**Product**
A rechargeable toy cow that walks and talks, and at bedtime serves as a night light and star projector.

**Who it is for**
- Toddlers who tug, squeeze and grab, and parents who want one toy for play and for settling down.
- We sell online. It travels by parcel and must work when lifted out of its box, with nothing to assemble.

**Play**
- Walks forwards and backwards on a hard floor at 30 mm/s or more.
- Reacts to tugs on ears and tail, a press on the back, strokes on head and flanks, a voice, and its pacifier being taken out.
- Gives a soft glow and throws coloured stars on a bedroom ceiling.
- Plays for at least 45 minutes, walking and talking, on one charge.

**Limits**
- At most 250 mm long, 135 mm wide and 190 mm high; at most 550 g.
- Charges within 3 hours from a 5 V phone charger. The micro-USB B plug has a body of 10.6 x 8.5 mm, which must fit.
- Used indoors, in the dry.

**Safety and abuse**
- EN 71-1: anything fixed to head or tail that a child can grip stands a 90 N pull.
- A hand pressing on the back: 100 N. A push under the chin: 70 N. On any one foot: 30 N.
- A child may hold a leg while it walks, again and again, without damage.
- Nothing that comes off may fit the 31.7 mm small-parts cylinder.
- No moving gap may nip a small finger.

**Shipping and returns**
- Survives parcel drops in its box and falls from a table.
- Can be switched fully off for months in a warehouse.
- A returned toy can be opened and repaired with a screwdriver; a child cannot open it.

**Business**
- 50,000 a year.
- A mid-priced toy: cost matters in every piece, but a return costs more than a better part.
- Processes and suppliers are open.

## Design

**What the cow has to do**

The walk sets the drive, and the child's hands set nearly everything else. I assume 480 g, or 4.7 N. The abuse loads are far larger: 90 N on horns, ears and tail, 100 N on the back, and 30 N on a foot. A leg held while the motor runs is normal use here.

Wheels in the feet would be the cheapest way to move, but such a cow rolls rather than walks. I want feet that lift. Turning isn't asked for, so one reversible motor drives all four legs.

**Where the stars go**

The projector could look out of the back or the belly. Gearbox and main board fill the trunk up to 53.6 mm above the belly seam, and the back is at 75.5 mm. Those 22 mm are needed for the part of the back that the child presses. The belly has room, so at bedtime the cow lies on its back, on both horns and its rump, and shines upward.

Red, green and blue lamps sit 22 mm behind a disc with 27 cut-out figures. An outer star lies 15.4 mm off the axis, so its light crosses the wall at a slope of 15.4/22.2 = 0.69. Through a 1.8 mm wall that shifts the ray 1.25 mm, which swallows most of a star of 1.6 mm radius. I relieve the wall to 0.5 mm behind each figure, and the shift drops to 0.35 mm. The speaker sits behind the lamps and is heard through the same holes.

**Legs that lift**

Each leg hangs on a nylon carrier. Its top rides on a crank pin with 2.2 mm throw, and a slot 15 mm lower slides on a fixed post. The foot then draws a flat oval, 4.4 mm high. The front foot is about 75 mm below the crank, so it strokes 2 x 2.2 x 60/15 = 17.6 mm; the rear one strokes about 16.3 mm. A plain pivot at crank height would give no lift. It would also swing the leg 5.2 mm each way at 30 mm below the seam, where mine swings 4.3 mm, and the socket would have to grow.

For 30 mm/s with two short strokes a turn, the cranks need 55 rpm. I choose 68.

**From motor to cranks**

A 130-size motor gives 1 mN m at 8,000 rpm. Three spur stages (10:46, 10:46, 10:56) make 118.5 to 1, so the cranks get 0.001 x 118.5 x 0.6 = 0.071 N m. Lifting the cow takes 4.7 N x 2.2 mm = 0.010 N m, and scuffing feet about 4.7 x 0.3 x 8.8 mm = 0.012 N m. That leaves a threefold margin.

The crank shafts stand 72 mm apart and must turn the same way. A single coupling rod has dead points. Three gears of 36 mm pitch diameter would reach 18.5 mm below the shafts, where the case has 18 mm and the rear leg sockets lie just beneath. Five gears of 18 mm fit easily, and an odd number keeps the direction. The shafts are cold-formed steel hexagons with one corner missing, so gears and cranks go on one way only and left and right legs step in turn.

The middle gear carries the clutch. A spring presses a nylon wheel onto six acetal dogs with 40 degree flanks, with 15 N at their crests. With a friction of 0.15 (8.5°) on the flanks they give 15 N x 5.7 mm x tan 48.5° = 0.10 N m, and rubbing at the spring adds a little. I expect 0.11 N m greased and 0.17 dry. Both are above the working torque. A stalled motor would deliver 0.26 N m at the same efficiency, but perhaps only 0.19 at worst, so dry dogs leave little margin. The controller also watches the motor's current.

With 0.17 N m on one held leg, the foot pushes with 0.17/0.0088 = 19.3 N at mid-stroke. The post then takes 19.3 x 75/15, or about 97 N, and more near the ends of the stroke, where the crank has more leverage. It is 5 mm thick on a 7 mm boss, braced along the stride. A 30 N push on a foot, 25 mm outboard of the carrier, presses the carrier onto the crank and pries it off the post with 30 x 25/15 = 50 N. A pull on the foot does the reverse, so washer-head screws hold the carrier on both.

**What the child pulls**

Horns, ears and tail are silicone, which gives in a fall. Each is moulded round a nylon core or stem. The head's seam runs through horns and ears, so they are trapped as it closes. A horn's core has a flange 18.4 mm wide behind an opening of 13.1 mm. Ears and tail slide 2 mm against 3.3 N springs and then meet moulded stops. Their switches' plungers only follow the stems and are never pulled.

The back button lands on the shell after 1.5 mm, with 0.2 mm of switch travel left, so the hand's 100 N goes into the shell. The pacifier's teat presses a switch in the muzzle. Strokes are felt by four copper foils inside crown, nose and flanks.

**Making the pieces**

At 50,000 a year every rigid plastic piece earns a mould. Shells are ABS with 2.4 mm walls, for toughness in falls. Belly pan and both head halves draw without slides; the upper body needs them for its patches, neck holes and tail guide. Legs are hollow ABS cups with caps welded on ultrasonically. Gears and cranks are acetal, except the idlers and the clutch wheel, which are nylon to run against it.

Motor, cell, speaker, microphone, switches, lamps, pins, clips and screws are bought.

**Wiring, assembly and repair**

The 600 mAh cell lies on foam under a screwed cover on the gearbox, with room to swell. The belly switch cuts off everything but the charger. Every loom has a keyed plug; one with nine cores passes through the neck to the head board.

Setting pins hold the two output gears while the idlers go in, so that diagonal legs step together. The closed drive then gets its cranks, carriers and cell, and is screwed into the pan over the projector. Legs come up through their sockets and are screwed on from inside. The main board follows, then the looms with the cell last, then the back with its head and tail, and six screws from below. Repair runs the other way, but the drive is changed whole: its cranks are pressed on, and the lid can't come off over them.

**Check against the brief**

The model doesn't yet have the gaiters called for below, and its cranks are still pressed on.

- Size: met, about 220 x 120 x 170 mm over pacifier, tail and horns, where 250 x 135 x 190 mm is allowed.
- Mass: 480 g is an estimate; to be weighed.
- Walking: 36 to 40 mm/s both ways by calculation; slip on real floors to be tested.
- Play time: 600 mAh / (0.45 A motor + 0.25 A for the rest) = 51 minutes; to be tested.
- Charging: 600 mAh at 0.3 A is 2 hours plus the taper; to be tested. The plug's 8.5 mm body fits an 8.8 mm groove.
- Surroundings: indoors and dry only, as the brief has it, since the star holes and the port are open to water.
- Reactions: each one asked for has its sensor. A tug at the tail's tuft cocks the stem, so it takes more force than one at the root.
- Glow and stars: the horns hold lamps. There is no lens, so brightness and sharpness on a ceiling are to be tested.
- 90 N pulls, 70 N at the chin, 100 N on the back, 30 N on a foot: drawn for; to be tested.
- Held leg: the clutch should slip below stall, though narrowly when dry. That, its wear and the posts' load near the ends of the stroke are to be tested. The load has to be worked out first, and if dry dogs don't slip, the clutch needs a softer spring.
- Small parts: the pacifier, about 43 mm across its shield and 40 mm from teat to ring, is too large for the 31.7 mm cylinder. The smallest flank patch, about 25 x 12 mm, would fit, and glue with straight pegs could let it go. Its two pegs are therefore melted over inside the shell, into heads 4 mm across behind 2.6 mm holes; to be tested. A glued label would fit too, so the belly's text is moulded into a sunk field of the pan. The model shows that field without its lettering. The eyes are small enough as well; each is held by a screw from behind, whose grip has to be worked out and pull-tested.
- Finger nip: **missed**. The gaps round the legs open and shut between roughly 2 and 10 mm. About 30 mm below the post a leg can press with 0.17/0.0044 = 39 N at mid-stroke before the clutch slips, and harder toward the ends, where the gap shuts. Rounded rims remove the sharp edge, not the nip. I traded this for legs that visibly step, and it must be settled before sale. Each leg needs a silicone gaiter that closes its socket, firm enough to keep a small finger out of the gap all through the stride. The USB socket sits in the middle of the belly to leave them room: 13 mm further left, its plug would overlap the edge of the rear left leg's socket by about 1 mm, and here it stays 8 mm clear. The gaiters add four mouldings, and their drag on the motor has to be worked out and tested.
- Parcel drops and falls: to be tested.
- Out of the box: nothing to assemble, as even the pacifier is fitted. Whether it works on arrival isn't shown; that hangs on the parcel drops and on the charge left in the cell, both to be tested.
- Storage: the switch cuts off everything but the charger, whose leakage over months is to be tested.
- Opening: met, by cross-recess screws about 17 mm down wells 5.2 mm wide, which a screwdriver reaches and a child's finger doesn't.
- Repair with a screwdriver: met for changing boards, cell, legs and the whole drive; **missed** for a single gear or the motor, which lie behind the pressed-on cranks. Does the buyer accept the whole drive as the spare part? If not, before release the cranks need a fixing that a screwdriver undoes.
- Cost: not costed; pieces, moulds and assembly must be priced before release.

design.py (build123d, millimetres) builds the pieces and their assembly, and ends with product, the parts list, where each made piece names the folder of its shop programs. Its other words: bodies: what moves as one, the first standing still; joins: how the copies of a body hold; joints: a tree, each at 0 in the pose drawn; stops: copies that meet at the end of a range; loops: pins that close a linkage; couples: gears, screws, belts and cables; followers: pushed along until they touch; springs: their two ends; cables: drawn only; order: each copy with the way it comes from, and how far; show: about six seconds of the product at work; along: threaded on before the wire is fixed; yearly: how many are made in a year; spec: the ratings, loads, sizes and flows of such a product; drives: what moves each axis. Part 1 of 3:

FILE: design.py
"""Walking, talking toy cow with a star projector in its belly.

The trunk's frame has X forward, Y to the cow's left, Z up as it stands, and its origin in the middle of the belly seam.
The head's frame has x out of the face, y to the left, z to the crown, and its origin in the middle of the head's seam.
The drive's frame has x forward, y up, z to the cow's right."""

import math
from functools import cache

from build123d import *


# ---- mouldings and screws
WALL = 2.4
RIB = 1.4
DRAFT, LEAST_DRAFT = 0.7, 0.55
LIP = 1.8  # height of the step in the seams
SEAM_GAP = 0.1
BOSS_D, PILOT_D, CLEAR_D = 5.2, 2.0, 2.8  # for 2.6 tapping screws
SMALL_BOSS_D, SMALL_PILOT_D, SMALL_CLEAR_D = 4.4, 1.7, 2.4  # for 2.2 and 2.3 tapping screws
WELL_D, WELL_TUBE_D, WELL_FLOOR = 5.2, 7.8, 2.0
BOARD_T = 1.6

# ---- trunk: plan at the seam, then (height, x of the pole, fullness at front, rear and flank, at the seam lengthwise and across, of the plan at the pole)
HALF_LENGTH, HALF_WIDTH, PLAN_FULL, PLAN_EGG = 72, 59, 2.8, 0.08
BACK = (75.5, 12, 3.3, 2.95, 2.05, 1.7, 1.65, 2.0)
BELLY = (-35.7, 6, 3.1, 2.75, 1.95, 2.7, 2.3, 2.8)
BODY_SCREWS = [(x, side * y) for x, y in ((64, 24), (-9, 50), (-61.3, 27)) for side in (1, -1)]
NECK_X = -22  # the flat under the head, in the head's frame
NECK_SCREWS = [(side * y, z) for y, z in ((11, 27), (17, -8)) for side in (1, -1)]
NECK_HOLE_Z, NECK_HOLE = 10, (17, 10.5)  # passes the neck loom's plug, 13 x 3.2

# ---- patches: outline and pegs, in (X, Z) on the flanks and (y, z) on the face
PATCH_SUNK, PATCH_PROUD, PEG_D = 0.9, 0.5, 2.5
RIGHT_PATCH = (-1, [(-4, 48), (5, 46), (13, 40.5), (22, 35.5), (27, 30), (25, 22), (18.5, 18), (7, 18), (-7, 17.7), (-23, 16.5), (-32, 20.5), (-32, 29.5), (-24, 39.5), (-14, 46)], [(19, 27), (-24, 26)])
LEFT_PATCH = (1, [(28, 22), (23.5, 37), (12, 49), (-3, 54), (-15, 52), (-23.5, 44), (-25.5, 34), (-20.5, 28), (-7, 26), (6, 19), (17, 13), (25, 14)], [(20, 24), (-18, 40)])
LEFT_SPOT = (1, [(-21, 9), (-27, 15), (-38, 17), (-46, 14), (-46, 8), (-37, 5), (-27, 5)], [(-27, 10), (-40, 11)])
EYE_PATCH = [(14, -12), (6.5, -5.5), (3, 7), (3, 19), (5.5, 28), (13, 32.5), (23, 31), (32, 21), (36, 4), (33.5, -8.5), (25, -14.3)]
EYE_PATCH_PEGS = [(12, 24), (10, 0)]
FOIL, FOIL_CORNER = (18, 10, 0.1), 3  # touch electrode
FLANK_FOIL_AT = (4, 33)

# ---- belly
DISC_X, DISC_R, DISC_LOW, DISC_CROWN, DISC_EDGE = 14, 20, -38.4, 74, 4  # its lowest point, and the radii of its crown and its edge
STAR_RING_R, STAR_R, SMALL_STAR_R, DIAMOND, MOON_R, HEART_R = 15.4, 1.6, 1.1, (1.5, 0.9), 1.8, 1.3
DISC_WALL, STAR_LAND = 1.8, 0.5  # what is left of the wall round each figure
MIDDLE_STARS = [(6.6, 6.3), (-5.2, 9.8), (-6.6, -8)]
SMALL_STARS = [(5.6, 12.6), (12.6, 5.5), (12.6, -5.7), (5.3, -12.8), (-5.6, -13.2), (-12.7, -5.5), (-12.7, 5.5), (0.7, 8.4), (7.4, -0.5), (0.7, -8.4), (-7.3, 0)]
DIAMONDS = [(4.6, -5, -40), (-4.4, 4.4, -40), (-5.8, 15, 60)]
MOON_AT, HEART_AT = (1.2, 1.8), (-1.6, -2.6)
PORT_X, PORT_FLOOR, PORT_WIDTH, PORT_FLANK = -14, -33.2, 8.8, 35  # the floor takes a micro-USB plug's body, 10.6 x 8.5
PORT_WALL, USB_OVERHANG = 1.4, 0.7  # the socket's mouth, beyond its board
PORT_PAD = PORT_FLOOR + PORT_WALL
USB_Y, POWER_Y, LAMP_Y, POWER_TRAVEL = 0, 11, -11, 2  # in the middle, the plug clears the rear legs' sockets
POWER_BODY = (8.8, 4.5, 2.8)
POWER_TAGS = [*[(x, 5.4, 0.6, 1.6) for x in (-2, 0, 2)], *[(x, 2.4, 1.2, 2) for x in (-5, 5)]]  # its three contacts and the two feet of its frame: x, y, width, length
PORT_BOARD_X, PORT_BOARD_Y, PORT_BOARD = -11, 1, (36, 25.7)
LABEL_X, LABEL = -30, (11.6, 14.6)  # the sunk field for the text that is moulded into the pan
BAFFLE_Z, BAFFLE_H, BAFFLE_EAR_Y, BAFFLE_T = -23.5, 7.8, 24, 1.6
LAMP_BOARD, LAMP_BOARD_SCREW_X = (-22, 33.5, 10), 18.5  # from, to, width
LAMP_Z, LAMP_PITCH = BAFFLE_Z + BAFFLE_H - 0.5, 1.7  # the projector's three lamps
SPEAKER_D, SPEAKER_RIM, SPEAKER_SCREW_Y, SPEAKER_LIFT = 28, 2, 16.4, 1.8

# ---- legs: crank shaft x, lean forward, splay, the middle of the leg's rim (y, below the guide post), the rise of its cap,
# the socket (x0, x1, y0, y1) low and high, and the slope of its roof
LEGS = {
    "Front": dict(shaft=34, lean=9, splay=11, rim=(36.4, -21), rise=9, low=(16.8, 66, 16.8, 58.2), high=(18.6, 57.9, 18.3, 52.6), roof=0.1),
    "Rear": dict(shaft=-38, lean=3, splay=19, rim=(27, -16.2), rise=5.3, low=(-59, -12.8, 8.1, 53.9), high=(-56.3, -15.3, 8.6, 42.6), roof=0.2),
}
LEG_PROFILE = [(17.3, 0), (17.05, -7), (16.4, -15), (15.1, -23), (13.1, -30), (10.4, -35.2), (6.5, -39.2), (0, -41)]
LEG_WALL, TENON = 2.0, 5
WELD_LAND, WELD_RIDGE = 1.2, (0.5, 0.3)  # the leg's rim, and the width and height of the energy director on it
CAP_STEP = (14.7, 0.4)  # the flat ring on the cap: its inner radius, and its share of the cap's rise
SOCKET_Z, SOCKET_WALL, SOCKET_ROOF = (-37, -1), 1.8, -10
SOCKET_RIM_R = 0.5  # leaves no feather edge where a socket runs out through the flank
SHAFT_Z, THROW, GUIDE_DROP, CRANK_ANGLE = 14, 2.2, 15, 180
PIN_D, CARRIER_Z, CARRIER_T, LEG_SCREW_Z = 5, 17.3, 3, 27
# The carrier has 0.3 of end play on pin and post. The cow's weight leans it inward at the pin and outward at the post, and the sockets leave room for that.
PIN_END, POST_END, END_PLAY = CARRIER_Z + CARRIER_T + 0.2, CARRIER_Z + CARRIER_T + 0.1, 0.3
CARRIER_W, GUSSET, CAP_NECK_D = 12.4, 1.8, 8.6
FOOT_TOP, FOOT_T, FOOT_BEYOND = -6.2, 3, 4.8  # the carrier's foot: from the guide post, and past the leg's screw

# ---- gearbox
MODULE, BACKLASH, SHIFT = 0.5, 0.08, 0.4
PINION_TEETH, WHEEL_TEETH, CLUTCH_TEETH, ROW_TEETH = 10, 46, 56, 36
RATIO = (WHEEL_TEETH / PINION_TEETH) ** 2 * CLUTCH_TEETH / PINION_TEETH  # 118.5 to 1
TRAIN_ANGLES = (125, 23, 5)  # from the clutch to the second gear, on to the first, on to the motor
CASE_OUTLINE = [(-50, -6), (46, -6), (46, 26), (30, 48), (-20, 48), (-26.5, 38), (-26.5, 26.5), (-50, 26.5)]  # notched for the tail's guide
CASE_BOTTOM, CASE_TOP, CASE_HALF, CASE_WALL = CASE_OUTLINE[0][1], CASE_OUTLINE[3][1], 14, 2
CASE_INSIDE = CASE_HALF - CASE_WALL
CASE_SCREWS = [(-22, 0.5), (18, 0.5), (-29, 23), (34, 29)]
DRIVE_SCREWS, LUG_T = [(x, y) for x in (51, -55) for y in (7, -7)], 2
AXLE_D, AXLE_LENGTH, AXLE_BORE, HEXAGON, SHAFT_LENGTH, JOURNAL_D = 2, 26, 2.1, 3, 27.5, 7
TIMING_R, TIMING_D = 5.9, 1.5  # a setting pin through the case holds each output gear while the wheels between them go in
ROW_Z, ROW_WIDTH, ROW_DISH, HUB_END, BEARING_LENGTH = -9, 3.5, 1.7, 9.3, 7.5
SECOND_Z, FIRST_Z, PINION_WIDTH, WHEEL_WIDTH, GEAR_HUB = -3.2, 0.1, 5.4, 2.7, 3.4
GATE_RELIEF = (3.4, 0.6)  # across and deep, in each boss that faces the gate on a gear's hub; its stub runs free there
GEAR_HUB_D = 3.6  # the first wheel's tips pass the second gear's hub, and the boss over it, at 0.4
CLUTCH_Z, CLUTCH_WIDTH, SLEEVE_D, CAP_SEAT_D = -2.5, 3, 4.45, 4.2
# Gears, journals and dogs run in silicone grease. With 15 N on their crests the dogs slip at 0.11 N m greased and 0.17 dry; the motor stalls at 0.19 to 0.26.
DOGS, DOG_H, DOG_CREST, DOG_FLANK = 6, 1, 0.3, 40
SLEEVE_END, STAKE_D, STAKE_H = CASE_INSIDE - 0.4, 5.6, 0.7
CLUTCH_SEAT_Z, CLUTCH_SPRING = -1, dict(wire=0.8, outer=8, active_coils=3, free_length=12.7, fitted_length=9)
MOTOR_Z, MOTOR_PINION_Z, MOTOR_TAG_X = 2, 4.6, 6.8
MOTOR_RPM, MOTOR_TORQUE, EFFICIENCY, SLIP_TORQUE = 8000, 0.001, 0.6, 0.15  # N m
CELL, CELL_AT, CELL_ROOM, COVER_WALL = (43, 30.5, 5), (-2, 21), 1, 1.5  # a 503040 pack, with the protection board at its front end
CELL_PAD_FREE, CELL_PAD_T, CELL_PAD_CORNER, CELL_LEAD_Y = 3, 2, 2, 29  # the pad, free and squeezed; it gives 0.5 more as the cell swells
COVER_SCREWS = [(-14, 42), (10, 0)]
MAIN_BOARD_Z, MAIN_BOARD = 52, (-25, 37, 42)  # from, to, width
MAIN_SCREWS = [(x, y) for x in (-17, 25) for y in (8, -8)]

# ---- the mouths of the plug sockets: x, y on their board, and the way they face
MAIN_PLUGS = {
    "neck": (36, 0, 0), "tail": (-24, -15.6, 180), "cell": (30.6, -20, -90), "lamps": (16, -20, -90), "right flank": (-10, -20, -90),
    "motor": (17.5, 20, 90), "left flank": (7, 20, 90), "speaker": (-3, 20, 90), "port": (-14.8, 20, 90),
}  # fmt: skip
PORT_PLUG = (-2, 18.5, 180)
# The head board's sockets stand upright: x, y, and the way their pins are counted
HEAD_PLUGS = {
    "neck": (0, -1.6, 0), "left ear": (14, -2.8, 90), "right ear": (-14, -2.8, -90), "left horn": (14, -12.8, 90), "right horn": (-14, -12.8, -90),
    "muzzle": (0, -25.4, 0), "crown": (-12.2, -25.4, 0),
}  # fmt: skip
LAMP_PLUG, SIGNAL_PITCH, POWER_PITCH, PLUG_H, UPRIGHT_PLUG_H = (27, 4, 90), 1.25, 2, 1.8, 4.7

# ---- back button
BUTTON_X, SURROUND_R, BUTTON_R, BUTTON_FLOOR, BUTTON_TRAVEL = -11, 26, 18, 61.5, 1.5
BUTTON_FLANGE, BUTTON_PRELOAD = 1.5, 0.8  # at rest its stem holds the plunger in so far, 0.4 short of changing over
SURROUND_SCREWS = [(BUTTON_X + 22.6 * math.cos(math.radians(a)), 22.6 * math.sin(math.radians(a))) for a in (0, 150, 210)]  # the rear pair straddle the tail's guide
SURROUND_PAD = 2.5  # under their heads

# ---- pulls for ears and tail, measured outward from the spring's seat; their switch
PULL_TRAVEL, CLIP_T, CLIP_GROOVE = 2, 0.7, 4
STEM_D, STEM_FLATS, STEM_PLAY, STEM_END, STEM_HEAD, STEM_HEAD_T = 5.4, 4.6, 0.15, -14, 5, 2.6
TAIL_STEM_END, TAIL_BEARING = -22, 2.4  # the tuft hangs far under the stem, which is therefore greased and guided over 23 mm
RETURN_SPRING = dict(wire=0.5, outer=6.8, active_coils=4, free_length=15, fitted_length=9)  # 3.3 N at rest
SPRING_L = RETURN_SPRING["fitted_length"]
SWITCH_W, SWITCH_H, PLUNGER_D, PLUNGER_OUT = 7, 4.5, 3, 2.5
SWITCH_TAG_PITCH = 2  # two tags in the middle of its back, for wires or a board's holes
SWITCH_SPARE, SWITCH_SCREW = 0.5, 6.3  # the plunger's travel left over at rest; the screw beside it, whose washer holds it down
EAR_Y, EAR_Z, EAR_SIZE = 40.3, 10, (4.3, 14, 7.8)
TAIL_X, TAIL_Z = -58.3, 33
TAIL_PLUG_D, TAIL_PLUG_FROM, TAIL_PLUG_PLAY = 9.6, 2.8, 0.4  # the root that goes into the rump
TAIL_BASE = (28.5, 11, 15.5, 1.4)  # height of its middle, half width, half height, thickness
TAIL_PATH = [((-55, 0, 40), 5.6), ((-63.3, 0.2, 31.3), 6), ((-70.4, 1, 21.7), 5.7), ((-76.6, 2.5, 13), 5), ((-82.3, 4.8, 5.5), 4.5)]
TUFT_FROM, TUFT_TO, TUFT = (-81.3, 4.2, 7.5), (-87.7, 14, -8.5), [(0, 0), (5, 1.1), (8.2, 6), (7.1, 11.5), (3.6, 17.6), (0, 19.8)]

# ---- head
HEAD_AT, HEAD_TILT = (75.5, 0, 53), 34.5
HEAD_HALF_WIDTH, HEAD_HALF_HEIGHT, FACE_DEPTH, NAPE_DEPTH = 43.6, 56.3, 34.3, 41.5
MUZZLE_EDGE = [(-45, -80), (-22, -51), (0, -31.6), (22, -21), (45, -18.4)]
HEAD_SCREWS = [(side * y, z, x) for y, z, x in ((37.3, -19, 0), (22, 25, 6)) for side in (1, -1)]  # y, z, x of the joint
LUG_Y, LUG_Z, LUG_X = 14, -14, 22  # the muzzle's front lugs
LUG_WEBS = [(5, -17), (14, -20.5)]  # reach and top of the webs that tie each to the nose
CHIN_LUG_X, CHIN_LUG_Z, CHIN_LUG_T, CHIN_PEG_D = -14, -36.5, 2, 3.8  # its rear lug, on a peg of the rear shell
EYE_Y, EYE_Z, EYE_D, EYE_SEAT, EYE_FLOOR, EYE_STEM_D = 22.3, 6, 8.2, 25.6, 1.6, 4.6
NOSTRIL_Y, NOSTRIL_Z, NOSTRIL_R = 25.3, -35.5, 4.2
MOUTH_X, MOUTH_HALF = 3, 29
HORN_ROOT, HORN_ROOT_ANGLE, HORN_NECK = (0, 36.6, 43.2), 57, (8, 3.2, 6.5)  # neck: forward, back, across
HORN_FROM, HORN_WAY = (0, 31.4, 35.2), (0.43, 0.46, 0.77)
HORN_PROFILE = [(9.8, -1), (9.55, 9), (8.9, 16), (7.4, 22), (4.6, 26.8), (0, 28.5)]
HORN_LAMP, HORN_SEAT, HORN_RAIL_Y = (2.4, 0, -7.4), -6.1, 8  # the core's flange bears on two rails inside each shell
CORE_FLANGE, CORE_FLANGE_X, CORE_FLANGE_T = (7, 9.2), 1.2, 2.4
CORE_D, CORE_TOP, CORE_EYE, CORE_EYE_D, CORE_BLADE = 7.8, 1.9, (5, 5.6), 3.6, (7, 2.4)
TEAT_AT, TEAT_D, TEAT_FLAT, TEAT_TOP = (-1, 11.5, -56), 8.4, 2.6, -43  # the flat lets it in one way round only
TEAT_PLAY, TEAT_BEAD, TEAT_BEAD_Z = 0.15, 0.45, 3.4  # only the bead grips, with about 6 N over the last 4 mm
HEAD_BOARD_X, HEAD_BOARD, HEAD_BOARD_SCREWS = -14, (36, -29, 3), [(7.6, -11), (-7.6, -11)]  # width, from, to
PACIFIER_TILT, PACIFIER_TURN = (12, 9), -35
SHIELD, SHIELD_T, RING_R, RING_WIRE = [(15, 0), (13.5, 13), (5, 21.5), (-6, 21.5), (-14, 13), (-12.5, 0)], 6, 8.7, 2.9
MIC_Y, MIC_Z, MIC, MIC_SLOT = -12, -52, (8, 4), (1.2, 5)

# ---- lying on its back
REST_TILT, REST_HEIGHT = 24.8, 76.2
POSE = Pos(0, 0, REST_HEIGHT) * Rot(0, 180 + REST_TILT, 0)
HEAD = Pos(HEAD_AT) * Rot(0, -HEAD_TILT, 0)
DRIVE = Plane.XZ.location
TAIL = Plane((TAIL_X, 0, TAIL_Z), x_dir=(-1, 0, 0), z_dir=(0, 0, -1)).location
TAIL_HEAD = TAIL * Pos(STEM_HEAD, 0, 0)
PORT = Plane((PORT_BOARD_X, PORT_BOARD_Y, PORT_PAD), x_dir=(0, -1, 0), z_dir=(-1, 0, 0)).location
BAFFLE = Pos(DISC_X, 0, BAFFLE_Z)
HEAD_BOARD_PLACE = Plane.YZ.offset(HEAD_BOARD_X).location
SIDES = (1, -1)
X, Y, Z = Vector(1, 0, 0), Vector(0, 1, 0), Vector(0, 0, 1)
CUT, KEEP = Mode.SUBTRACT, Mode.INTERSECT
LOW = (Align.CENTER, Align.CENTER, Align.MIN)


def polar(centre, radius, angle):
    return centre[0] + radius * math.cos(math.radians(angle)), centre[1] + radius * math.sin(math.radians(angle))


def crank_angle(end, side):
    """Diagonal legs step together."""
    return CRANK_ANGLE + 180 * ((end == "Front") != (side > 0))


ROW = [(LEGS["Rear"]["shaft"] + k * MODULE * ROW_TEETH, SHAFT_Z) for k in range(5)]
SECOND_AT = polar(ROW[2], MODULE * (CLUTCH_TEETH + PINION_TEETH) / 2, TRAIN_ANGLES[0])
FIRST_AT = polar(SECOND_AT, MODULE * (WHEEL_TEETH + PINION_TEETH) / 2, TRAIN_ANGLES[1])
MOTOR_AT = polar(FIRST_AT, MODULE * (WHEEL_TEETH + PINION_TEETH) / 2, TRAIN_ANGLES[2])
AXLES = [*ROW[1:4], SECOND_AT, FIRST_AT]
GUIDES = {end: polar((leg["shaft"], SHAFT_Z), GUIDE_DROP, leg["lean"] - 90) for end, leg in LEGS.items()}


# ======================================================================== features that several pieces use


def peg(at, way, d, length, draft=DRAFT):
    """A boss, pin or cored hole, d across where it starts; it widens along its way by the draft."""
    plane, grown = Plane(at, z_dir=way), d / 2 + length * math.tan(math.radians(draft))
    return Solid.make_cone(d / 2, grown, length, plane) if draft else Solid.make_cylinder(d / 2, length, plane)


def rib(at, way, along, length, width, height, draft=DRAFT):
    """A rib, pad or pocket, length x width where it starts; it widens along its way by the draft."""
    grown = height * math.tan(math.radians(draft))
    frame = Plane(at, x_dir=along, z_dir=Vector(along).cross(Vector(way)))
    return frame * Solid.make_wedge(length, height, width, -grown, -grown, length + grown, width + grown).moved(Pos(-length / 2, 0, -width / 2))


def block(x0, x1, y0, y1, z0, z1):
    return Solid.make_box(x1 - x0, y1 - y0, z1 - z0, Plane((x0, y0, z0)))


def loop(points):
    return Wire([Edge.make_spline([Vector(p) for p in points], periodic=True)])


def tangent_plane(skin, start, way):
    """Where a line from inside leaves a skin; z points out of it."""
    point, normal = max(skin.find_intersection_points(Axis(start, way)), key=lambda hit: hit[0].dot(Vector(way)))
    return Plane(point, z_dir=normal if normal.dot(Vector(way)) > 0 else -normal)


def beyond(plane, reach=60):
    return plane * block(-reach, reach, -reach, reach, 0, reach)


def pilot(at, way, d, length):
    """A cored hole for a tapping screw; it narrows from its mouth."""
    return peg(at, way, d + 0.1, length, -LEAST_DRAFT)


def screw_post(at, way, length, d=BOSS_D, hole=PILOT_D):
    """A boss that is cored to its root, from its tip along its way."""
    return peg(at, way, d, length) - pilot(at, way, hole, length)


# ======================================================================== skins


def section(z, middle, front, rear, half, front_full, rear_full, egg=0.0):
    """A rounded outline at height z; a fullness of 2 is an ellipse, and egg widens its front."""
    points = []
    for k in range(32):
        c, s = -math.cos(k * math.pi / 16), -math.sin(k * math.pi / 16)
        full = front_full if c > 0 else rear_full
        r = (abs(c) ** full + abs(s) ** full) ** (-1 / full)
        points.append(Vector(middle + r * c * (front if c > 0 else rear), half * r * s * (1 + egg * r * c), z))
    return Wire([Edge.make_spline(points, periodic=True, parameters=list(range(33)))])


@cache
def trunk(inset=0.0):
    """Belly and back as one smooth body, so far under the skin."""
    length, width, rows = HALF_LENGTH - inset, HALF_WIDTH - inset, []
    for (height, pole, front, rear, flank, lengthwise, across, plan), steps in ((BELLY, range(14, 0, -1)), (BACK, range(21))):
        for k in steps:
            h = 1 - (1 - 0.94 * k / max(steps)) ** 2.4
            x1 = pole + (length - pole) * (1 - h**lengthwise) ** (1 / front)
            x0 = pole - (length + pole) * (1 - h**lengthwise) ** (1 / rear)
            full = PLAN_FULL + (plan - PLAN_FULL) * h * h
            z = h * (height - math.copysign(1, height) * inset)
            rows.append(section(z, (x0 + x1) / 2, (x1 - x0) / 2, (x1 - x0) / 2, width * (1 - h**across) ** (1 / flank), full, full, PLAN_EGG))
    return Solid.make_loft(rows)


@cache
def head(inset=0.0):
    """The head from chin to crown, so far under the skin."""
    rows = []
    for k in range(-18, 19):
        u = math.sin(math.radians(87.5 * k / 18))
        close = lambda full: (1 - abs(u) ** full) ** (1 / full)
        face = (FACE_DEPTH * (1 - 0.14 * max(u + 0.3, 0) ** 1.5) - inset) * close(3.6)
        nape = (NAPE_DEPTH * (1 + 0.13 * u) - inset) * close(2.5 if u > 0 else 2.25)
        rows.append(section(u * (HEAD_HALF_HEIGHT - inset), 0, face, nape, (HEAD_HALF_WIDTH - inset) * close(2.8), 2.05, 2.3))
    return Solid.make_loft(rows)


@cache
def chest(inset=0.0, flat=None):
    """The trunk with the flat that the head is screwed to."""
    return trunk(inset) - HEAD * block(NECK_X - (inset if flat is None else flat), 20, -60, 60, -60, 60)


def muzzle_side(shift=0.0):
    """All that lies on the muzzle's side of its edge."""
    edge = [Vector(x, -90, z + shift) for x, z in MUZZLE_EDGE]
    outline = Wire([Edge.make_spline(edge), *Wire.make_polygon([edge[-1], (90, -90, edge[-1].Z), (90, -90, -110), (edge[0].X, -90, -110), edge[0]], close=False).edges()])
    return Solid.extrude(Face(outline), Y * 180)


@cache
def foil_seat(zone):
    """The small flat inside the skin that a touch foil is stuck to; z points into the wall."""
    if zone in SIDES:
        plane, along = tangent_plane(trunk(WALL), (FLANK_FOIL_AT[0], 0, FLANK_FOIL_AT[1]), Y * zone), X
    else:
        plane, along = tangent_plane(head(WALL), (0, 0, 0), {"crown": (22, 0, 46), "nose": (29, 0, -37)}[zone]), Y
    level = along - plane.z_dir * along.dot(plane.z_dir)
    return Plane(plane.origin - plane.z_dir * (1 if zone in SIDES else 1.7), x_dir=level, z_dir=plane.z_dir)


def switch_screw_at(side, end=STEM_END):
    return end - SWITCH_SPARE - SWITCH_H / 2, -side * SWITCH_SCREW, SWITCH_W / 2


def pull_fence(place, depth, side=1, end=STEM_END):
    """The channel for a pull's spring, clip and switch: x is the way of the pull, z the open side.."""
    top, clip_back, switch_back = SWITCH_W / 2, -SPRING_L - CLIP_T, end - SWITCH_SPARE - SWITCH_H
    with BuildPart() as fence:
        add(rib(((switch_back - 1.3 + 6) / 2, 0, top), -Z, X, 6 - switch_back + 1.3, SWITCH_W + 2.8, depth, LEAST_DRAFT))
        add(peg(switch_screw_at(side, end), -Z, SMALL_BOSS_D + 0.4, depth, LEAST_DRAFT))
        add(pilot(switch_screw_at(side, end), -Z, SMALL_PILOT_D, 9), mode=CUT)
        add(rib(((clip_back + 1) / 2 - 0.5, 0, top), -Z, X, -clip_back, SWITCH_W + 0.3, depth, -LEAST_DRAFT), mode=CUT)
        add(block(clip_back - 0.05, -SPRING_L + PULL_TRAVEL, -7, 7, -5, top), mode=CUT)
        add(rib((clip_back - 1.5 + (switch_back - clip_back + 1.5) / 2, 0, top), -Z, X, clip_back - 1.5 - switch_back, SWITCH_W - 1.4, depth, -LEAST_DRAFT), mode=CUT)
        add(rib((switch_back + SWITCH_H / 2, 0, -top), Z, X, SWITCH_H + 0.05, SWITCH_W + 0.05, SWITCH_W), mode=CUT)
        add(block(switch_back - 2, switch_back, -1.6, 1.6, -2, top), mode=CUT)  # for the switch's leads
        add(block(clip_back - 2, clip_back + 1, -STEM_D / 2 - STEM_PLAY, STEM_D / 2 + STEM_PLAY, -STEM_FLATS / 2 - STEM_PLAY, top), mode=CUT)
    return place * fence.part


def tail_fence(depth=40):
    """The tail's long channel, with a cross wall that closes all round the stem's inner end.."""
    top, near, far = SWITCH_W / 2, -SPRING_L - CLIP_T - 1.5, TAIL_STEM_END + PULL_TRAVEL - 0.4
    with BuildPart() as fence:
        add(pull_fence(Location(), depth, end=TAIL_STEM_END))
        add(rib(((near + far + 1) / 2, 0, top), -Z, X, near - far - 1, SWITCH_W + 0.3, depth, -LEAST_DRAFT), mode=CUT)
        add(rib((far + TAIL_BEARING / 2, 0, top + 1), -Z, X, TAIL_BEARING, SWITCH_W + 2.2, depth, LEAST_DRAFT))
    return TAIL * fence.part


def stem_hole(place, length, grow=0.0, start=-1):
    """Guides a pull's stem through the wall, and keeps it from turning.."""
    width, height = STEM_D / 2 + STEM_PLAY + grow, STEM_FLATS / 2 + STEM_PLAY + grow
    return place * block(start, length, -width, width, -height, height)


def tail_hole():
    """Through the wall and the cross wall, in line.."""
    return stem_hole(TAIL, 4, start=TAIL_STEM_END + 0.2)


def tail_plug(play=0.0):
    return TAIL * peg((TAIL_PLUG_FROM - min(play, STEM_PLAY), 0, 0), X, TAIL_PLUG_D + 2 * play, 12)


def patch_prism(patch, grow=0.0):
    side, outline, _ = patch
    mx, mz = (sum(p[i] for p in outline) / len(outline) for i in (0, 1))
    points = [Vector(x, side * 25, z) + Vector(x - mx, 0, z - mz).normalized() * grow for x, z in outline]
    return Solid.extrude(Face(loop(points)), Y * side * 55)


def patch_pegs(patch, play=0.0):
    side, _, pegs = patch
    return [peg(tangent_plane(trunk(0.3), (x, 0, z), Y * side).origin + Y * side * 2, -Y * side, PEG_D + play, 6 + play * 25, 0) for x, z in pegs]


def eye_patch_prism(grow=0.0):
    my, mz = (sum(p[i] for p in EYE_PATCH) / len(EYE_PATCH) for i in (0, 1))
    return Solid.extrude(Face(loop([Vector(8, y, z) + Vector(0, y - my, z - mz).normalized() * grow for y, z in EYE_PATCH])), X * 35)


def eye_patch_pegs(play=0.0):
    return [peg(tangent_plane(head(0.4), (0, y, z), X).origin + X * play * 20, -X, PEG_D + play, 3.5 + play * 40, 0) for y, z in EYE_PATCH_PEGS]


def neck_holes():
    """Cored lengthwise through the slanted flat under the head: slots for its screws, and a hole for its loom.."""
    middle = lambda y, z: Plane((HEAD * Pos(NECK_X - WALL / 2, y, z)).position - X * 7, x_dir=Z, z_dir=X)
    with BuildPart() as holes:
        with BuildSketch(*[middle(y, z) for y, z in NECK_SCREWS]):
            SlotOverall(CLEAR_D + 0.9, CLEAR_D)
        extrude(amount=14)
        with BuildSketch(middle(0, NECK_HOLE_Z)):
            SlotOverall(*NECK_HOLE, rotation=90)
        extrude(amount=14, taper=-DRAFT)
    return holes.part


# ======================================================================== trunk


def socket_cup(end, side, grow=0.0):
    """The room that a leg swings in; its roof passes under the gearbox and rises outward."""
    rims, leg = [], LEGS[end]
    for (x0, x1, y0, y1), z in zip((leg["low"], leg["high"]), SOCKET_Z):
        rims.append(Wire([Edge.make_ellipse((x1 - x0) / 2 + grow, (y1 - y0) / 2 + grow, Plane(((x0 + x1) / 2, side * (y0 + y1) / 2, z)))]))
    roof = Plane((0, side * leg["high"][2], SOCKET_ROOF + grow), x_dir=X, z_dir=(0, -side * leg["roof"], 1))
    return Solid.make_loft(rims, ruled=True) - beyond(roof, 90)


def socket_rim(edges, end, side):
    """Those of the edges in which a socket's wall meets the outside of the pan."""
    wall, skin = socket_cup(end, side).faces().sort_by(SortBy.AREA)[-1], trunk().shell()
    return [edge for edge in edges if wall.distance_to(edge @ 0.5) < 0.01 and skin.distance_to(edge @ 0.5) < WALL / 2]


def socket_window(end, side):
    """The carrier comes down through the socket's roof here.."""
    x = polar(GUIDES[end], -FOOT_TOP, LEGS[end]["lean"] - 90)[0]
    return rib((x, side * (LEG_SCREW_Z - 2.5), -15), Z, X, CARRIER_W + 6.4, 17.4, 14)


def star_dome(inset=0.0):
    """A low blister with a rounded edge, so far under its skin."""
    centre, reach = DISC_LOW + DISC_CROWN, DISC_R + 0.6 - DISC_EDGE
    turn = math.degrees(math.asin(reach / (DISC_CROWN - DISC_EDGE)))
    edge = polar((0, centre), DISC_CROWN - DISC_EDGE, turn - 90)
    with BuildPart() as dome:
        with BuildSketch(Plane.XZ):
            with BuildLine():
                crown = CenterArc((0, centre), DISC_CROWN - inset, -90, turn)
                rim = CenterArc(edge, DISC_EDGE - inset, turn - 90, 80 - turn)
                Polyline(rim @ 1, ((rim @ 1).X + 0.5, -27), (0, -27), crown @ 0)
            make_face()
        revolve(axis=Axis.Z)
    return Pos(DISC_X, 0, 0) * Rot(0, 0, 100) * dome.part


STARS = [*[(polar((0, 0), STAR_RING_R, 45 * k), STAR_R) for k in range(8)], *[(at, STAR_R) for at in MIDDLE_STARS], *[(at, SMALL_STAR_R) for at in SMALL_STARS]]


def star_holes():
    """Stars, diamonds, a moon and a heart, which the lamps shine through."""
    long, short = DIAMOND
    with BuildPart() as holes:
        with BuildSketch(Plane((DISC_X, 0, -42))):
            for at, r in STARS:
                Polygon(*[polar(at, r * (1, 0.55)[k % 2], 90 + 36 * k) for k in range(10)], align=None)
            with Locations(*[Pos(x, y) * Rot(0, 0, turn) for x, y, turn in DIAMONDS]):
                Polygon((long, 0), (0, short), (-long, 0), (0, -short), align=None)
            with Locations(HEART_AT):
                Polygon((-HEART_R, 0), (0.2, -HEART_R), (1.1, -0.7), (0.6, 0), (1.1, 0.7), (0.2, HEART_R), align=None)
            with Locations(MOON_AT):
                Circle(MOON_R)
            with Locations((MOON_AT[0] - 1.2, MOON_AT[1] + 0.5)):
                Circle(1.3, mode=CUT)
        extrude(amount=13)
    return holes.part


def star_reliefs():
    """A pocket behind each figure, drawn out toward the lamps, so that their slanting rays pass only a thin land.."""
    figures = [*STARS, *[((x, y), DIAMOND[0]) for x, y, _ in DIAMONDS], (MOON_AT, MOON_R), (HEART_AT, HEART_R)]
    slant = (DISC_WALL - STAR_LAND) / (LAMP_Z - DISC_LOW) / 2
    with BuildPart() as pockets:
        add([peg((DISC_X + x * (1 - slant), y * (1 - slant), DISC_LOW), Z, 2 * (r + slant * math.hypot(x, y)) + 0.2, 6, 1.5) for (x, y), r in figures])
        add(star_dome(STAR_LAND), mode=KEEP)
    return pockets.part


def port_holes():
    """For the micro-USB B plug (mouth 7.5 x 2.5), the power switch's knob and the charge lamp."""
    with BuildPart() as holes:
        with BuildSketch(Plane((PORT_X, 0, PORT_FLOOR - 1))):
            with Locations((0, USB_Y)):
                RectangleRounded(3.1, 8.1, 0.6)
            with Locations((0, POWER_Y)):
                SlotOverall(7 + POWER_TRAVEL, 5, rotation=90)
            with Locations((0, LAMP_Y)):
                Circle(0.8)
        extrude(amount=4)
    return holes.part


@cache
def label_seat():
    plane = tangent_plane(trunk(), (LABEL_X, 0, 0), -Z)
    return Plane(plane.origin - plane.z_dir * 0.9, x_dir=(plane.z_dir.cross(Y)), z_dir=plane.z_dir)


def body_wells(grow=0.0):
    return [peg((x, y, -WELL_FLOOR + grow), -Z, WELL_D + 2 * grow, 30, LEAST_DRAFT) for x, y in BODY_SCREWS]


def belly_room(inset=WALL):
    """The inside of the pan, with the dome of the star disc and a pad behind the port groove."""
    with BuildPart() as room:
        add(trunk(inset))
        add(star_dome(DISC_WALL * inset / WALL))
        add(rib((PORT_X, 0, PORT_FLOOR + PORT_WALL * inset / WALL), -Z, X, PORT_WIDTH + 2.8, 60, 4, 20), mode=CUT)
    return room.part


def make_belly_pan():
    with BuildPart() as room:
        add(belly_room())
        add([socket_cup(end, side, SOCKET_WALL) for end in LEGS for side in SIDES], mode=CUT)
        add([peg((x, y, 0), -Z, WELL_TUBE_D, 30) for x, y in BODY_SCREWS], mode=CUT)
        add([rib((-9, side * 55.5, -LIP - 0.5), -Z, Y, 5, RIB, 15) for side in SIDES], mode=CUT)  # ties for the middle wells
        add([screw_post((x, y, CASE_BOTTOM), -Z, 30) for x, y in DRIVE_SCREWS], mode=CUT)  # posts for the gearbox
        add([rib((x, 0, CASE_BOTTOM - 3), -Z, Y, 2 * y - BOSS_D + 1.2, RIB, 30) for x, y in DRIVE_SCREWS[::2]], mode=CUT)
        add(peg((DISC_X, 0, BAFFLE_Z), -Z, 2 * DISC_R + 0.8, 15) - peg((DISC_X, 0, BAFFLE_Z), -Z, 2 * (DISC_R - RIB) + 0.8, 15, -DRAFT), mode=CUT)  # light wall
        add([screw_post((DISC_X, side * BAFFLE_EAR_Y, BAFFLE_Z), -Z, 10, SMALL_BOSS_D, SMALL_PILOT_D) for side in SIDES], mode=CUT)
        add([rib((DISC_X, side * (DISC_R + 1), BAFFLE_Z - 0.5), -Z, Y, 3, RIB, 10) for side in SIDES], mode=CUT)
        for side in SIDES:  # card guides for the port board
            guide = rib((PORT_BOARD_X - BOARD_T / 2, PORT_BOARD_Y + side * (PORT_BOARD[0] / 2 + 0.2), -19), -Z, X, BOARD_T + 3, 3, 16)
            add(guide - rib((PORT_BOARD_X - BOARD_T / 2, PORT_BOARD_Y, PORT_PAD), Z, X, BOARD_T + 0.15, PORT_BOARD[0] + 0.2, 14, LEAST_DRAFT), mode=CUT)
    with BuildPart() as pan:
        add(trunk())
        add(star_dome())
        split(bisect_by=Plane.XY, keep=Keep.BOTTOM)
        add(room.part, mode=CUT)
        add((trunk(WALL / 2 - SEAM_GAP) & block(-80, 80, -70, 70, -LIP - 0.2, 1)).cut(*[peg((x, y, 2), -Z, WELL_D + 1, 6, 0) for x, y in BODY_SCREWS]), mode=CUT)
        add(rib((PORT_X, 0, PORT_FLOOR), -Z, X, PORT_WIDTH, 60, 4, PORT_FLANK), mode=CUT)
        add(label_seat() * rib((0, 0, 0), Z, X, *LABEL, 2, 30), mode=CUT)
        add([socket_cup(end, side) for end in LEGS for side in SIDES], mode=CUT)
        fillet([edge for end in LEGS for side in SIDES for edge in socket_rim(pan.edges(Select.LAST), end, side)], SOCKET_RIM_R)
        add([socket_window(end, side) for end in LEGS for side in SIDES], mode=CUT)
        add(body_wells(), mode=CUT)
        add([peg((x, y, 1), -Z, CLEAR_D, 4, 0) for x, y in BODY_SCREWS], mode=CUT)
        add(star_reliefs(), mode=CUT)
        add([star_holes(), port_holes()], mode=CUT)
    return pan.part


def button_well(grow=0.0):
    return peg((BUTTON_X, 0, BUTTON_FLOOR - grow), Z, 2 * (SURROUND_R + 0.3 + grow), 20)


def make_upper_body():
    with BuildPart() as room:
        add(chest(WALL))
        add([beyond(foil_seat(side), 30) for side in SIDES], mode=CUT)
        add(button_well(2), mode=CUT)
        add([peg((x, y, BUTTON_FLOOR - SURROUND_PAD), Z, BOSS_D, 1) for x, y in SURROUND_SCREWS], mode=CUT)
        add([peg((x, y, 0), Z, BOSS_D, 40) - pilot((x, y, 0), Z, PILOT_D, 18) for x, y in BODY_SCREWS], mode=CUT)
        for x, y in BODY_SCREWS:  # ties from the bosses to the wall
            out = Vector(x * 2, y, 0).normalized() if abs(x) > 20 else Y * math.copysign(1, y)
            add(rib(Vector(x, y, 0.5) + out * 5, Z, out, 6, RIB, 30), mode=CUT)
        add([tail_fence(), TAIL * rib((5, 0, 6.4 + TAIL_PLUG_PLAY), -Z, X, 7.4, TAIL_PLUG_D + 3.2 + 2 * TAIL_PLUG_PLAY, 25)], mode=CUT)
    with BuildPart() as shell:
        add(chest())
        split(bisect_by=Plane.XY, keep=Keep.TOP)
        add(trunk(WALL / 2 + 0.05) & block(-80, 80, -70, 70, -LIP, 1))
        add(room.part, mode=CUT)
        add(button_well(), mode=CUT)
        with Locations(*[(x, y, BUTTON_FLOOR) for x, y in SURROUND_SCREWS]):
            Cylinder(SMALL_CLEAR_D / 2, 6, mode=CUT)
        with Locations((BUTTON_X, 0, BUTTON_FLOOR)):
            Cylinder(2.25, 6, mode=CUT)
        add(neck_holes(), mode=CUT)
        add([tail_hole(), tail_plug(TAIL_PLUG_PLAY)], mode=CUT)
        for patch in (RIGHT_PATCH, LEFT_PATCH, LEFT_SPOT):
            add(patch_prism(patch, 0.15) - trunk(PATCH_SUNK), mode=CUT)
            add(patch_pegs(patch, 0.1), mode=CUT)
    return shell.part


def flank_patch(patch):
    with BuildPart() as insert:
        add(patch_prism(patch))
        add(trunk(PATCH_SUNK - 0.05), mode=CUT)
        add(patch_pegs(patch))
        add(trunk(-PATCH_PROUD), mode=KEEP)
    return insert.part


def make_right_patch():
    return flank_patch(RIGHT_PATCH)


def make_left_patch():
    return flank_patch(LEFT_PATCH)


def make_left_spot():
    """It would fit the small-parts cylinder, so its pegs are melted over inside the shell."""
    with BuildPart() as spot:
        add(flank_patch(LEFT_SPOT))
        add([disc & trunk(WALL + 0.02) for disc in patch_pegs(LEFT_SPOT, 1.5)])
        add(trunk(WALL + STAKE_H), mode=CUT)
    return spot.part


def make_button_surround():
    centre, stop = Vector(BUTTON_X, 0, BUTTON_FLOOR), BUTTON_TRAVEL + BUTTON_FLANGE
    with BuildPart() as channel:
        add(peg(centre - Z, Z, 2 * (SURROUND_R - 1.3), 20, -1.5))
        add(peg(centre + Z * stop, Z, 2 * (BUTTON_R + 1.6), 20, 1.5), mode=CUT)
        for x, y in SURROUND_SCREWS:  # bosses that join both walls
            at = Vector(x, y, BUTTON_FLOOR)
            out = (at - centre).normalized()
            add([rib(at + out * 0.4, Z, out, SMALL_BOSS_D + 0.8, SMALL_BOSS_D, 20, 1), rib(at + Z * stop - out * 2, Z, out, 3, SMALL_BOSS_D - 1, 20, 1)], mode=CUT)
        add(trunk(1.2), mode=KEEP)
    with BuildPart() as ring:
        add(peg(centre, Z, 2 * SURROUND_R + 0.3, 20, -DRAFT))
        add(trunk(-0.4), mode=KEEP)
        add(channel.part, mode=CUT)
        add(peg(centre, Z, 2 * BUTTON_R + 0.7, 20, -DRAFT), mode=CUT)
        add([pilot((x, y, BUTTON_FLOOR), Z, SMALL_PILOT_D, 11) & trunk(0.8) for x, y in SURROUND_SCREWS], mode=CUT)
    return ring.part


def make_back_button():
    rim, stem_end = Vector(BUTTON_X, 0, BUTTON_FLOOR + BUTTON_TRAVEL), MAIN_BOARD_Z + BOARD_T + SWITCH_H + PLUNGER_OUT - BUTTON_PRELOAD
    with BuildPart() as room:
        add(peg(rim - Z, Z, 2 * (BUTTON_R - 1.6), 20, -DRAFT))
        add(trunk(1.8), mode=KEEP)
    with BuildPart() as button:
        add(peg(rim, Z, 2 * BUTTON_R, 20, -DRAFT))
        add(trunk(), mode=KEEP)
        with BuildSketch(Plane(rim)):  # flange, with a fork that straddles the surround's front boss
            Circle(BUTTON_R + 1.7)
            with Locations((BUTTON_R + 2.2, 3.4), (BUTTON_R + 2.2, -3.4)):
                Rectangle(4, 1.8)
        extrude(amount=BUTTON_FLANGE)
        add(room.part, mode=CUT)
        add(peg((BUTTON_X, 0, stem_end), Z, 3.8, BACK[0] - 2.2 - stem_end, LEAST_DRAFT))
        add([rib((BUTTON_X, 0, BUTTON_FLOOR + SPRING_L), Z, along, 9, 1.1, BACK[0] - 2.2 - BUTTON_FLOOR - SPRING_L) for along in (X, Y)])  # spring seat
    return button.part


def make_touch_foil():
    with BuildPart() as foil:
        with BuildSketch():
            RectangleRounded(*FOIL[:2], FOIL_CORNER)
        extrude(amount=FOIL[2])
    return foil.part


def baffle_cone(inset=0.0):
    return Solid.make_cone(DISC_R + 0.4 - inset, DISC_R - 3.6 - inset, BAFFLE_H - inset)


def make_baffle():
    """Closes the light wall, and carries the lamp board and the speaker.."""
    top, ledge = BAFFLE_H, SPEAKER_D / 2 + 1.5
    posts = [(side * LAMP_BOARD_SCREW_X, 0, top) for side in SIDES] + [(0, side * SPEAKER_SCREW_Y, top + SPEAKER_LIFT + SPEAKER_RIM) for side in SIDES]
    with BuildPart() as baffle:
        add(baffle_cone())
        with BuildSketch():
            RectangleRounded(6, 2 * BAFFLE_EAR_Y + 6, 2)
            with Locations((0, BAFFLE_EAR_Y), (0, -BAFFLE_EAR_Y)):
                Circle(SMALL_CLEAR_D / 2, mode=CUT)
        extrude(amount=BAFFLE_T)
        add(peg((0, 0, top), Z, 2 * ledge, SPEAKER_LIFT + SPEAKER_RIM, -1))  # the speaker's seat, parted for the board
        add([peg(at, -Z, SMALL_BOSS_D, at[2]) for at in posts])
        add([peg((0, 0, top), Z, SPEAKER_D - 2, SPEAKER_LIFT, 1), peg((0, 0, top + SPEAKER_LIFT), Z, SPEAKER_D + 0.3, SPEAKER_RIM, 1)], mode=CUT)
        add(rib((0, 0, top), Z, X, 2 * ledge + 2, LAMP_BOARD[2] + 1, 5, 10), mode=CUT)
        add([baffle_cone(BAFFLE_T), peg((0, 0, top), -Z, SPEAKER_D - 5, top, 1)], mode=CUT)
        add([peg((x, y, 0), Z, SMALL_BOSS_D - 0.4, top - 1) for x, y, _ in posts])
        add([pilot(at, -Z, SMALL_PILOT_D, 5.8) for at in posts], mode=CUT)
    return baffle.part


# ======================================================================== head


def ear_place(side, opening=1):
    """x points out through the ear, z forward."""
    return Plane((0, side * EAR_Y, EAR_Z), x_dir=Y * side, z_dir=X * opening).location


def horn_place(side):
    """x forward, z out of the skin at the horn's root."""
    x, y, z = HORN_ROOT
    return Pos(x, side * y, z) * Rot(-side * HORN_ROOT_ANGLE, 0, 0)


def horn_neck(grow, z0, z1):
    """Egg-shaped and widest in the seam, so that both halves close on it.."""
    forward, back, across = (size + grow for size in HORN_NECK)
    with BuildPart() as neck:
        with BuildSketch(Plane.XY.offset(z0)):
            with BuildLine():
                EllipticalCenterArc((0, 0), forward, across, start_angle=-90, arc_size=180)
                EllipticalCenterArc((0, 0), back, across, start_angle=90, arc_size=180)
            make_face()
        extrude(amount=z1 - z0)
    return neck.part


@cache
def horn_seat(lift=0.0):
    """All that lies under a horn's foot, which follows the head lengthwise and is straight across."""
    crest = [tangent_plane(horn_place(1).inverse() * head(), (x, 0, -20), Z).origin + (0, -16, 0.3 + lift) for x in range(-12, 21, 4)]
    sides = Wire.make_polygon([crest[-1], (crest[-1].X, -16, -25), (crest[0].X, -16, -25), crest[0]], close=False)
    return Solid.extrude(Face(Wire([Edge.make_spline(crest), *sides.edges()])), Y * 32)


def horn_pads():
    # low pads fill the gap between the horns' feet and the round of the head
    return [horn_place(side) * (Pos(0, side * 1.2, 0) * horn_neck(2.8, -6, 0) & horn_seat()) for side in SIDES]


def horn_rails(way):
    """Level seats for the flanges of the horns' cores, from the seam that way.."""
    return [horn_place(side) * rib((-way * 0.5, hand * HORN_RAIL_Y, HORN_SEAT + 1), X * way, Z, 2, 1.6, 18, LEAST_DRAFT) for side in SIDES for hand in SIDES]


def lip_zones(grow=0.0):
    """The stretches of the head's seam that are stepped: over the crown and down each cheek.."""
    return [block(-LIP - grow, 0.5, -23 - grow, 23 + grow, 40, 60), *[block(-LIP - grow, 0.5, side * 42 - 6, side * 42 + 6, -13 - grow, 2.5 + grow) for side in SIDES]]


def head_wells(grow=0.0):
    return [peg((x - WELL_FLOOR + grow, y, z), -X, WELL_D + 2 * grow, 36) for y, z, x in HEAD_SCREWS]


def seam_openings(grow=0.0):
    return [horn_place(side) * horn_neck(0.05 + grow, -8, 1) for side in SIDES] + [stem_hole(ear_place(side), 5, grow) for side in SIDES]

def make_head_rear():
    to_head = HEAD.inverse()
    with BuildPart() as room:
        add(head(WALL))
        add(to_head * chest(-2.2), mode=CUT)
        add([peg((x, y, z), -X, WELL_TUBE_D, 36) for y, z, x in HEAD_SCREWS], mode=CUT)
        add([peg((HEAD_BOARD_X, y, z), -X, BOSS_D, 8) for y, z in NECK_SCREWS], mode=CUT)  # the lower pair also prop the head board
        shoulder = Vector(CHIN_LUG_X - CHIN_LUG_T / 2 - 0.2, 0, CHIN_LUG_Z)
        add([peg(shoulder, -X, BOSS_D, 20), peg(shoulder, X, CHIN_PEG_D, CHIN_LUG_T + 1, 0), peg(shoulder + X * (CHIN_LUG_T + 1), X, CHIN_PEG_D, 1, -30)], mode=CUT)
        add([pull_fence(ear_place(side), 36, side) for side in SIDES], mode=CUT)
        add([screw_post((HEAD_BOARD_X, y, z), -X, 7, SMALL_BOSS_D, SMALL_PILOT_D) for y, z in HEAD_BOARD_SCREWS], mode=CUT)
        add(horn_rails(-1), mode=CUT)
    with BuildPart() as shell:
        add([head(), *horn_pads()])
        split(bisect_by=Plane.YZ, keep=Keep.BOTTOM)
        add(block(-1, 7, -EAR_Y + 0.3, EAR_Y - 0.3, EAR_Z - 10, 30) & head(WALL + 0.3))  # what the fences and the upper wells rise into
        add(to_head * chest(-SEAM_GAP, 0), mode=CUT)
        add(room.part, mode=CUT)
        add(muzzle_side(SEAM_GAP), mode=CUT)
        add([head(WALL / 2 - SEAM_GAP) & zone for zone in lip_zones(0.2)], mode=CUT)
        add(head_wells(), mode=CUT)
        add([peg((x + 1, y, z), -X, CLEAR_D, 4, 0) for y, z, x in HEAD_SCREWS], mode=CUT)
        add([pilot((NECK_X - 1, y, z), X, PILOT_D, 10) for y, z in NECK_SCREWS], mode=CUT)
        with BuildSketch(Plane.YZ.offset(NECK_X - 1)):
            with Locations((0, NECK_HOLE_Z)):
                SlotOverall(NECK_HOLE[0] + 0.5, NECK_HOLE[1] + 1.5)
        extrude(amount=5, taper=-DRAFT, mode=CUT)
        add(seam_openings(), mode=CUT)
    return shell.part


def eye_seats(grow=0.0):
    return [peg((EYE_SEAT - grow, side * EYE_Y, EYE_Z), X, EYE_D + 0.15 + 2 * grow, 10) for side in SIDES]


def make_head_front():
    with BuildPart() as room:
        add(head(WALL))
        add(beyond(foil_seat("crown"), 20), mode=CUT)
        add([screw_post((x, y, z), X, 30) for y, z, x in HEAD_SCREWS], mode=CUT)
        add([rib((0.5, math.copysign(40.6, y), z), X, Y, 3.4, RIB, 20) for y, z, x in HEAD_SCREWS[:2]], mode=CUT)
        add([screw_post((LUG_X, side * LUG_Y, LUG_Z), X, 12, SMALL_BOSS_D, SMALL_PILOT_D) for side in SIDES], mode=CUT)
        add(eye_seats(EYE_FLOOR), mode=CUT)
        add(horn_rails(1), mode=CUT)
        for side in SIDES:  # the front half of the spring's seat, and a finger that closes the stem's inner bearing
            add(rib((0, side * (EAR_Y + 2), EAR_Z), X, Y, 4, 10, 14), mode=CUT)
            add(rib((STEM_FLATS / 2 + STEM_PLAY, side * (EAR_Y - SPRING_L - CLIP_T - 0.85), EAR_Z), X, Z, 4.4, 1.3, 24), mode=CUT)
    with BuildPart() as shell:
        add([head(), *horn_pads()])
        split(bisect_by=Plane.YZ, keep=Keep.TOP)
        add([head(WALL / 2 + 0.05) & zone for zone in lip_zones()])
        add(room.part, mode=CUT)
        add(muzzle_side(SEAM_GAP), mode=CUT)
        add(eye_patch_prism(0.15) - head(PATCH_SUNK), mode=CUT)
        add(eye_patch_pegs(0.1), mode=CUT)
        add(eye_seats(), mode=CUT)
        add([peg((EYE_SEAT + 1, side * EYE_Y, EYE_Z), -X, EYE_STEM_D + 0.15, EYE_FLOOR + 1.5, 0) for side in SIDES], mode=CUT)
        add(seam_openings(), mode=CUT)
    return shell.part


def lug_holes():
    return [*[peg((LUG_X, side * LUG_Y, LUG_Z), -X, SMALL_CLEAR_D, 2, 0) for side in SIDES], peg((CHIN_LUG_X - 2, 0, CHIN_LUG_Z), X, CHIN_PEG_D + 0.2, 4, 0)]


def teat_outline(z, grow=0.0):
    """Round, with one flat, at that height.."""
    with BuildSketch() as outline:
        Circle(TEAT_D / 2 + grow)
        split(bisect_by=Plane.YZ.offset(TEAT_FLAT + grow), keep=Keep.BOTTOM)
    return Pos(0, 0, z) * Rot(0, 0, PACIFIER_TURN) * outline.sketch.face()


def make_muzzle():
    tx, ty, _ = TEAT_AT
    switch_top = TEAT_TOP + SWITCH_SPARE + SWITCH_H
    with BuildPart() as fittings:  # all
        add(peg((tx, ty, switch_top), -Z, TEAT_D + 4.2, 22))
        add(peg((tx, ty - SWITCH_SCREW, switch_top), -Z, SMALL_BOSS_D + 0.4, 22))
        add(pilot((tx, ty - SWITCH_SCREW, switch_top), -Z, SMALL_PILOT_D, 9), mode=CUT)
        add(peg((MOUTH_X, MIC_Y, MIC_Z + MIC[1]), -Z, MIC[0] + 2.6, 12))
        for side in SIDES:
            add(rib((LUG_X - 0.85, side * LUG_Y, LUG_Z + 3.2), -Z, Y, 6.4, 1.6, 42, LEAST_DRAFT))
            for (reach, top), width in zip(LUG_WEBS, (1.6, 1.7)):
                add(rib((LUG_X - 0.85 + reach / 2, side * LUG_Y, top), -Z, X, reach, width, 36, LEAST_DRAFT))
        add(rib((CHIN_LUG_X, 0, CHIN_LUG_Z + 4), -Z, Y, 8, CHIN_LUG_T, 24, LEAST_DRAFT))
        add(rib((CHIN_LUG_X + 3, 0, CHIN_LUG_Z - 3.4), -Z, X, 6, RIB, 18, LEAST_DRAFT))
    with BuildPart() as muzzle:
        add(head())
        add(muzzle_side(), mode=KEEP)
        add(head(WALL) - beyond(foil_seat("nose"), 20), mode=CUT)
        add(fittings.part & head(WALL - 0.6))
        add(lug_holes(), mode=CUT)
        extrude(Pos(tx, ty, 0) * teat_outline(TEAT_TOP + SWITCH_SPARE, TEAT_PLAY), amount=16, dir=-Z, taper=-LEAST_DRAFT, mode=CUT)
        add(rib((tx, ty, TEAT_TOP + SWITCH_SPARE), Z, X, SWITCH_W, SWITCH_W, SWITCH_H), mode=CUT)
        add(peg((MOUTH_X, MIC_Y, MIC_Z), Z, MIC[0] - 0.5, MIC[1], 1), mode=CUT)
        add([peg((MOUTH_X, MIC_Y, MIC_Z), -Z, 6, 1.6, -DRAFT), rib((MOUTH_X, MIC_Y, MIC_Z), -Z, X, *MIC_SLOT, 6, 0)], mode=CUT)  # it hears through the line of the mouth
        add(block(MOUTH_X - 0.5, MOUTH_X + 0.5, -MOUTH_HALF, MOUTH_HALF, -60, -40) - head(0.4), mode=CUT)
        for side in SIDES:
            with Locations(tangent_plane(head(), (0, side * NOSTRIL_Y, NOSTRIL_Z), X).offset(-0.85)):
                Torus(NOSTRIL_R, 1.1)
    return muzzle.part


def make_eye():
    with BuildPart() as eye:
        with BuildSketch(Plane.XZ):
            with BuildLine():
                Polyline((0, 5.6), (0, 4), (SMALL_PILOT_D / 2, 4), (SMALL_PILOT_D / 2, -EYE_FLOOR + 0.1), (EYE_STEM_D / 2, -EYE_FLOOR + 0.1), (EYE_STEM_D / 2, 0), (EYE_D / 2, 0), (EYE_D / 2 - 0.05, 2.6))
                TangentArc((0, 5.6), (EYE_D / 2 - 0.05, 2.6), tangent=(1, 0))
            make_face()
        revolve(axis=Axis.Z)
    return eye.part


def make_eye_patch():
    with BuildPart() as insert:
        add(eye_patch_prism())
        add(head(-PATCH_PROUD + 0.2), mode=KEEP)
        add(head(PATCH_SUNK - 0.05), mode=CUT)
        add(eye_seats()[0], mode=CUT)
        add(eye_patch_pegs())
    return insert.part


def bullet(plane, profile):
    """A round-nosed body about the plane's z, from (radius, height) points that end on the axis."""
    with BuildPart() as body:
        with BuildSketch(Plane(plane.origin, x_dir=plane.x_dir, z_dir=-plane.y_dir)):
            with BuildLine():
                way = Vector(profile[1]) - Vector(profile[0])
                Spline(*profile, tangents=(way.normalized(), (-1, 0)), tangent_scalars=(1, 1))
                Polyline(profile[-1], (0, profile[0][1]), *([profile[0]] if profile[0][0] else []))
            make_face()
        revolve(axis=Axis(plane.origin, plane.z_dir))
    return body.part


def horn_axis():
    return Plane(horn_place(1).inverse() * Plane(HORN_FROM, z_dir=HORN_WAY).location)


def lamp_seat():
    """For a 5 mm lamp and its rim.."""
    return [peg(HORN_LAMP, -Z, 6.1, 2), peg(HORN_LAMP, Z, 5.2, 7.9, -LEAST_DRAFT)]


@cache
def horn_core_body():
    """A flange behind the shells' wall, 18.4 wide under their opening of 13.1, a thimble round the lamp, and an eye that the silicone is moulded through.."""
    x, middle = HORN_LAMP[0], HORN_SEAT - 0.05 - CORE_FLANGE_T / 2
    with BuildPart() as core:
        with BuildSketch(Plane((CORE_FLANGE_X, 0, middle))):
            Ellipse(*CORE_FLANGE)
        extrude(amount=CORE_FLANGE_T, both=True)
        add(rib((0, 0, middle), Y, X, 24, CORE_FLANGE_T, 10, -LEAST_DRAFT) + rib((0, 0, middle), -Y, X, 24, CORE_FLANGE_T, 10, -LEAST_DRAFT), mode=KEEP)
        add(peg((x, 0, middle), Z, CORE_D, CORE_TOP - middle, 0))
        chamfer(core.edges().sort_by(Axis.Z)[-1], 0.8)
        with BuildSketch(Plane.XZ):
            SlotCenterPoint(((x + CORE_EYE[0]) / 2, (CORE_EYE[1] - 1) / 2), CORE_EYE, CORE_BLADE[0])
            with Locations(CORE_EYE):
                Circle(CORE_EYE_D / 2, mode=CUT)
        extrude(amount=CORE_BLADE[1] / 2, both=True)
    return core.part


def make_horn_core():
    with BuildPart() as core:
        add(horn_core_body())
        add(lamp_seat(), mode=CUT)
    return core.part


@cache
def make_left_horn():
    with BuildPart() as horn:
        add(bullet(horn_axis(), HORN_PROFILE))
        add(horn_seat(SEAM_GAP), mode=CUT)
        add(horn_neck(0, HORN_SEAT - 0.6, 1))
        add(horn_core_body(), mode=CUT)
    return horn.part


def make_right_horn():
    with BuildPart() as horn:
        add(make_left_horn().mirror(Plane.XZ))
    return horn.part
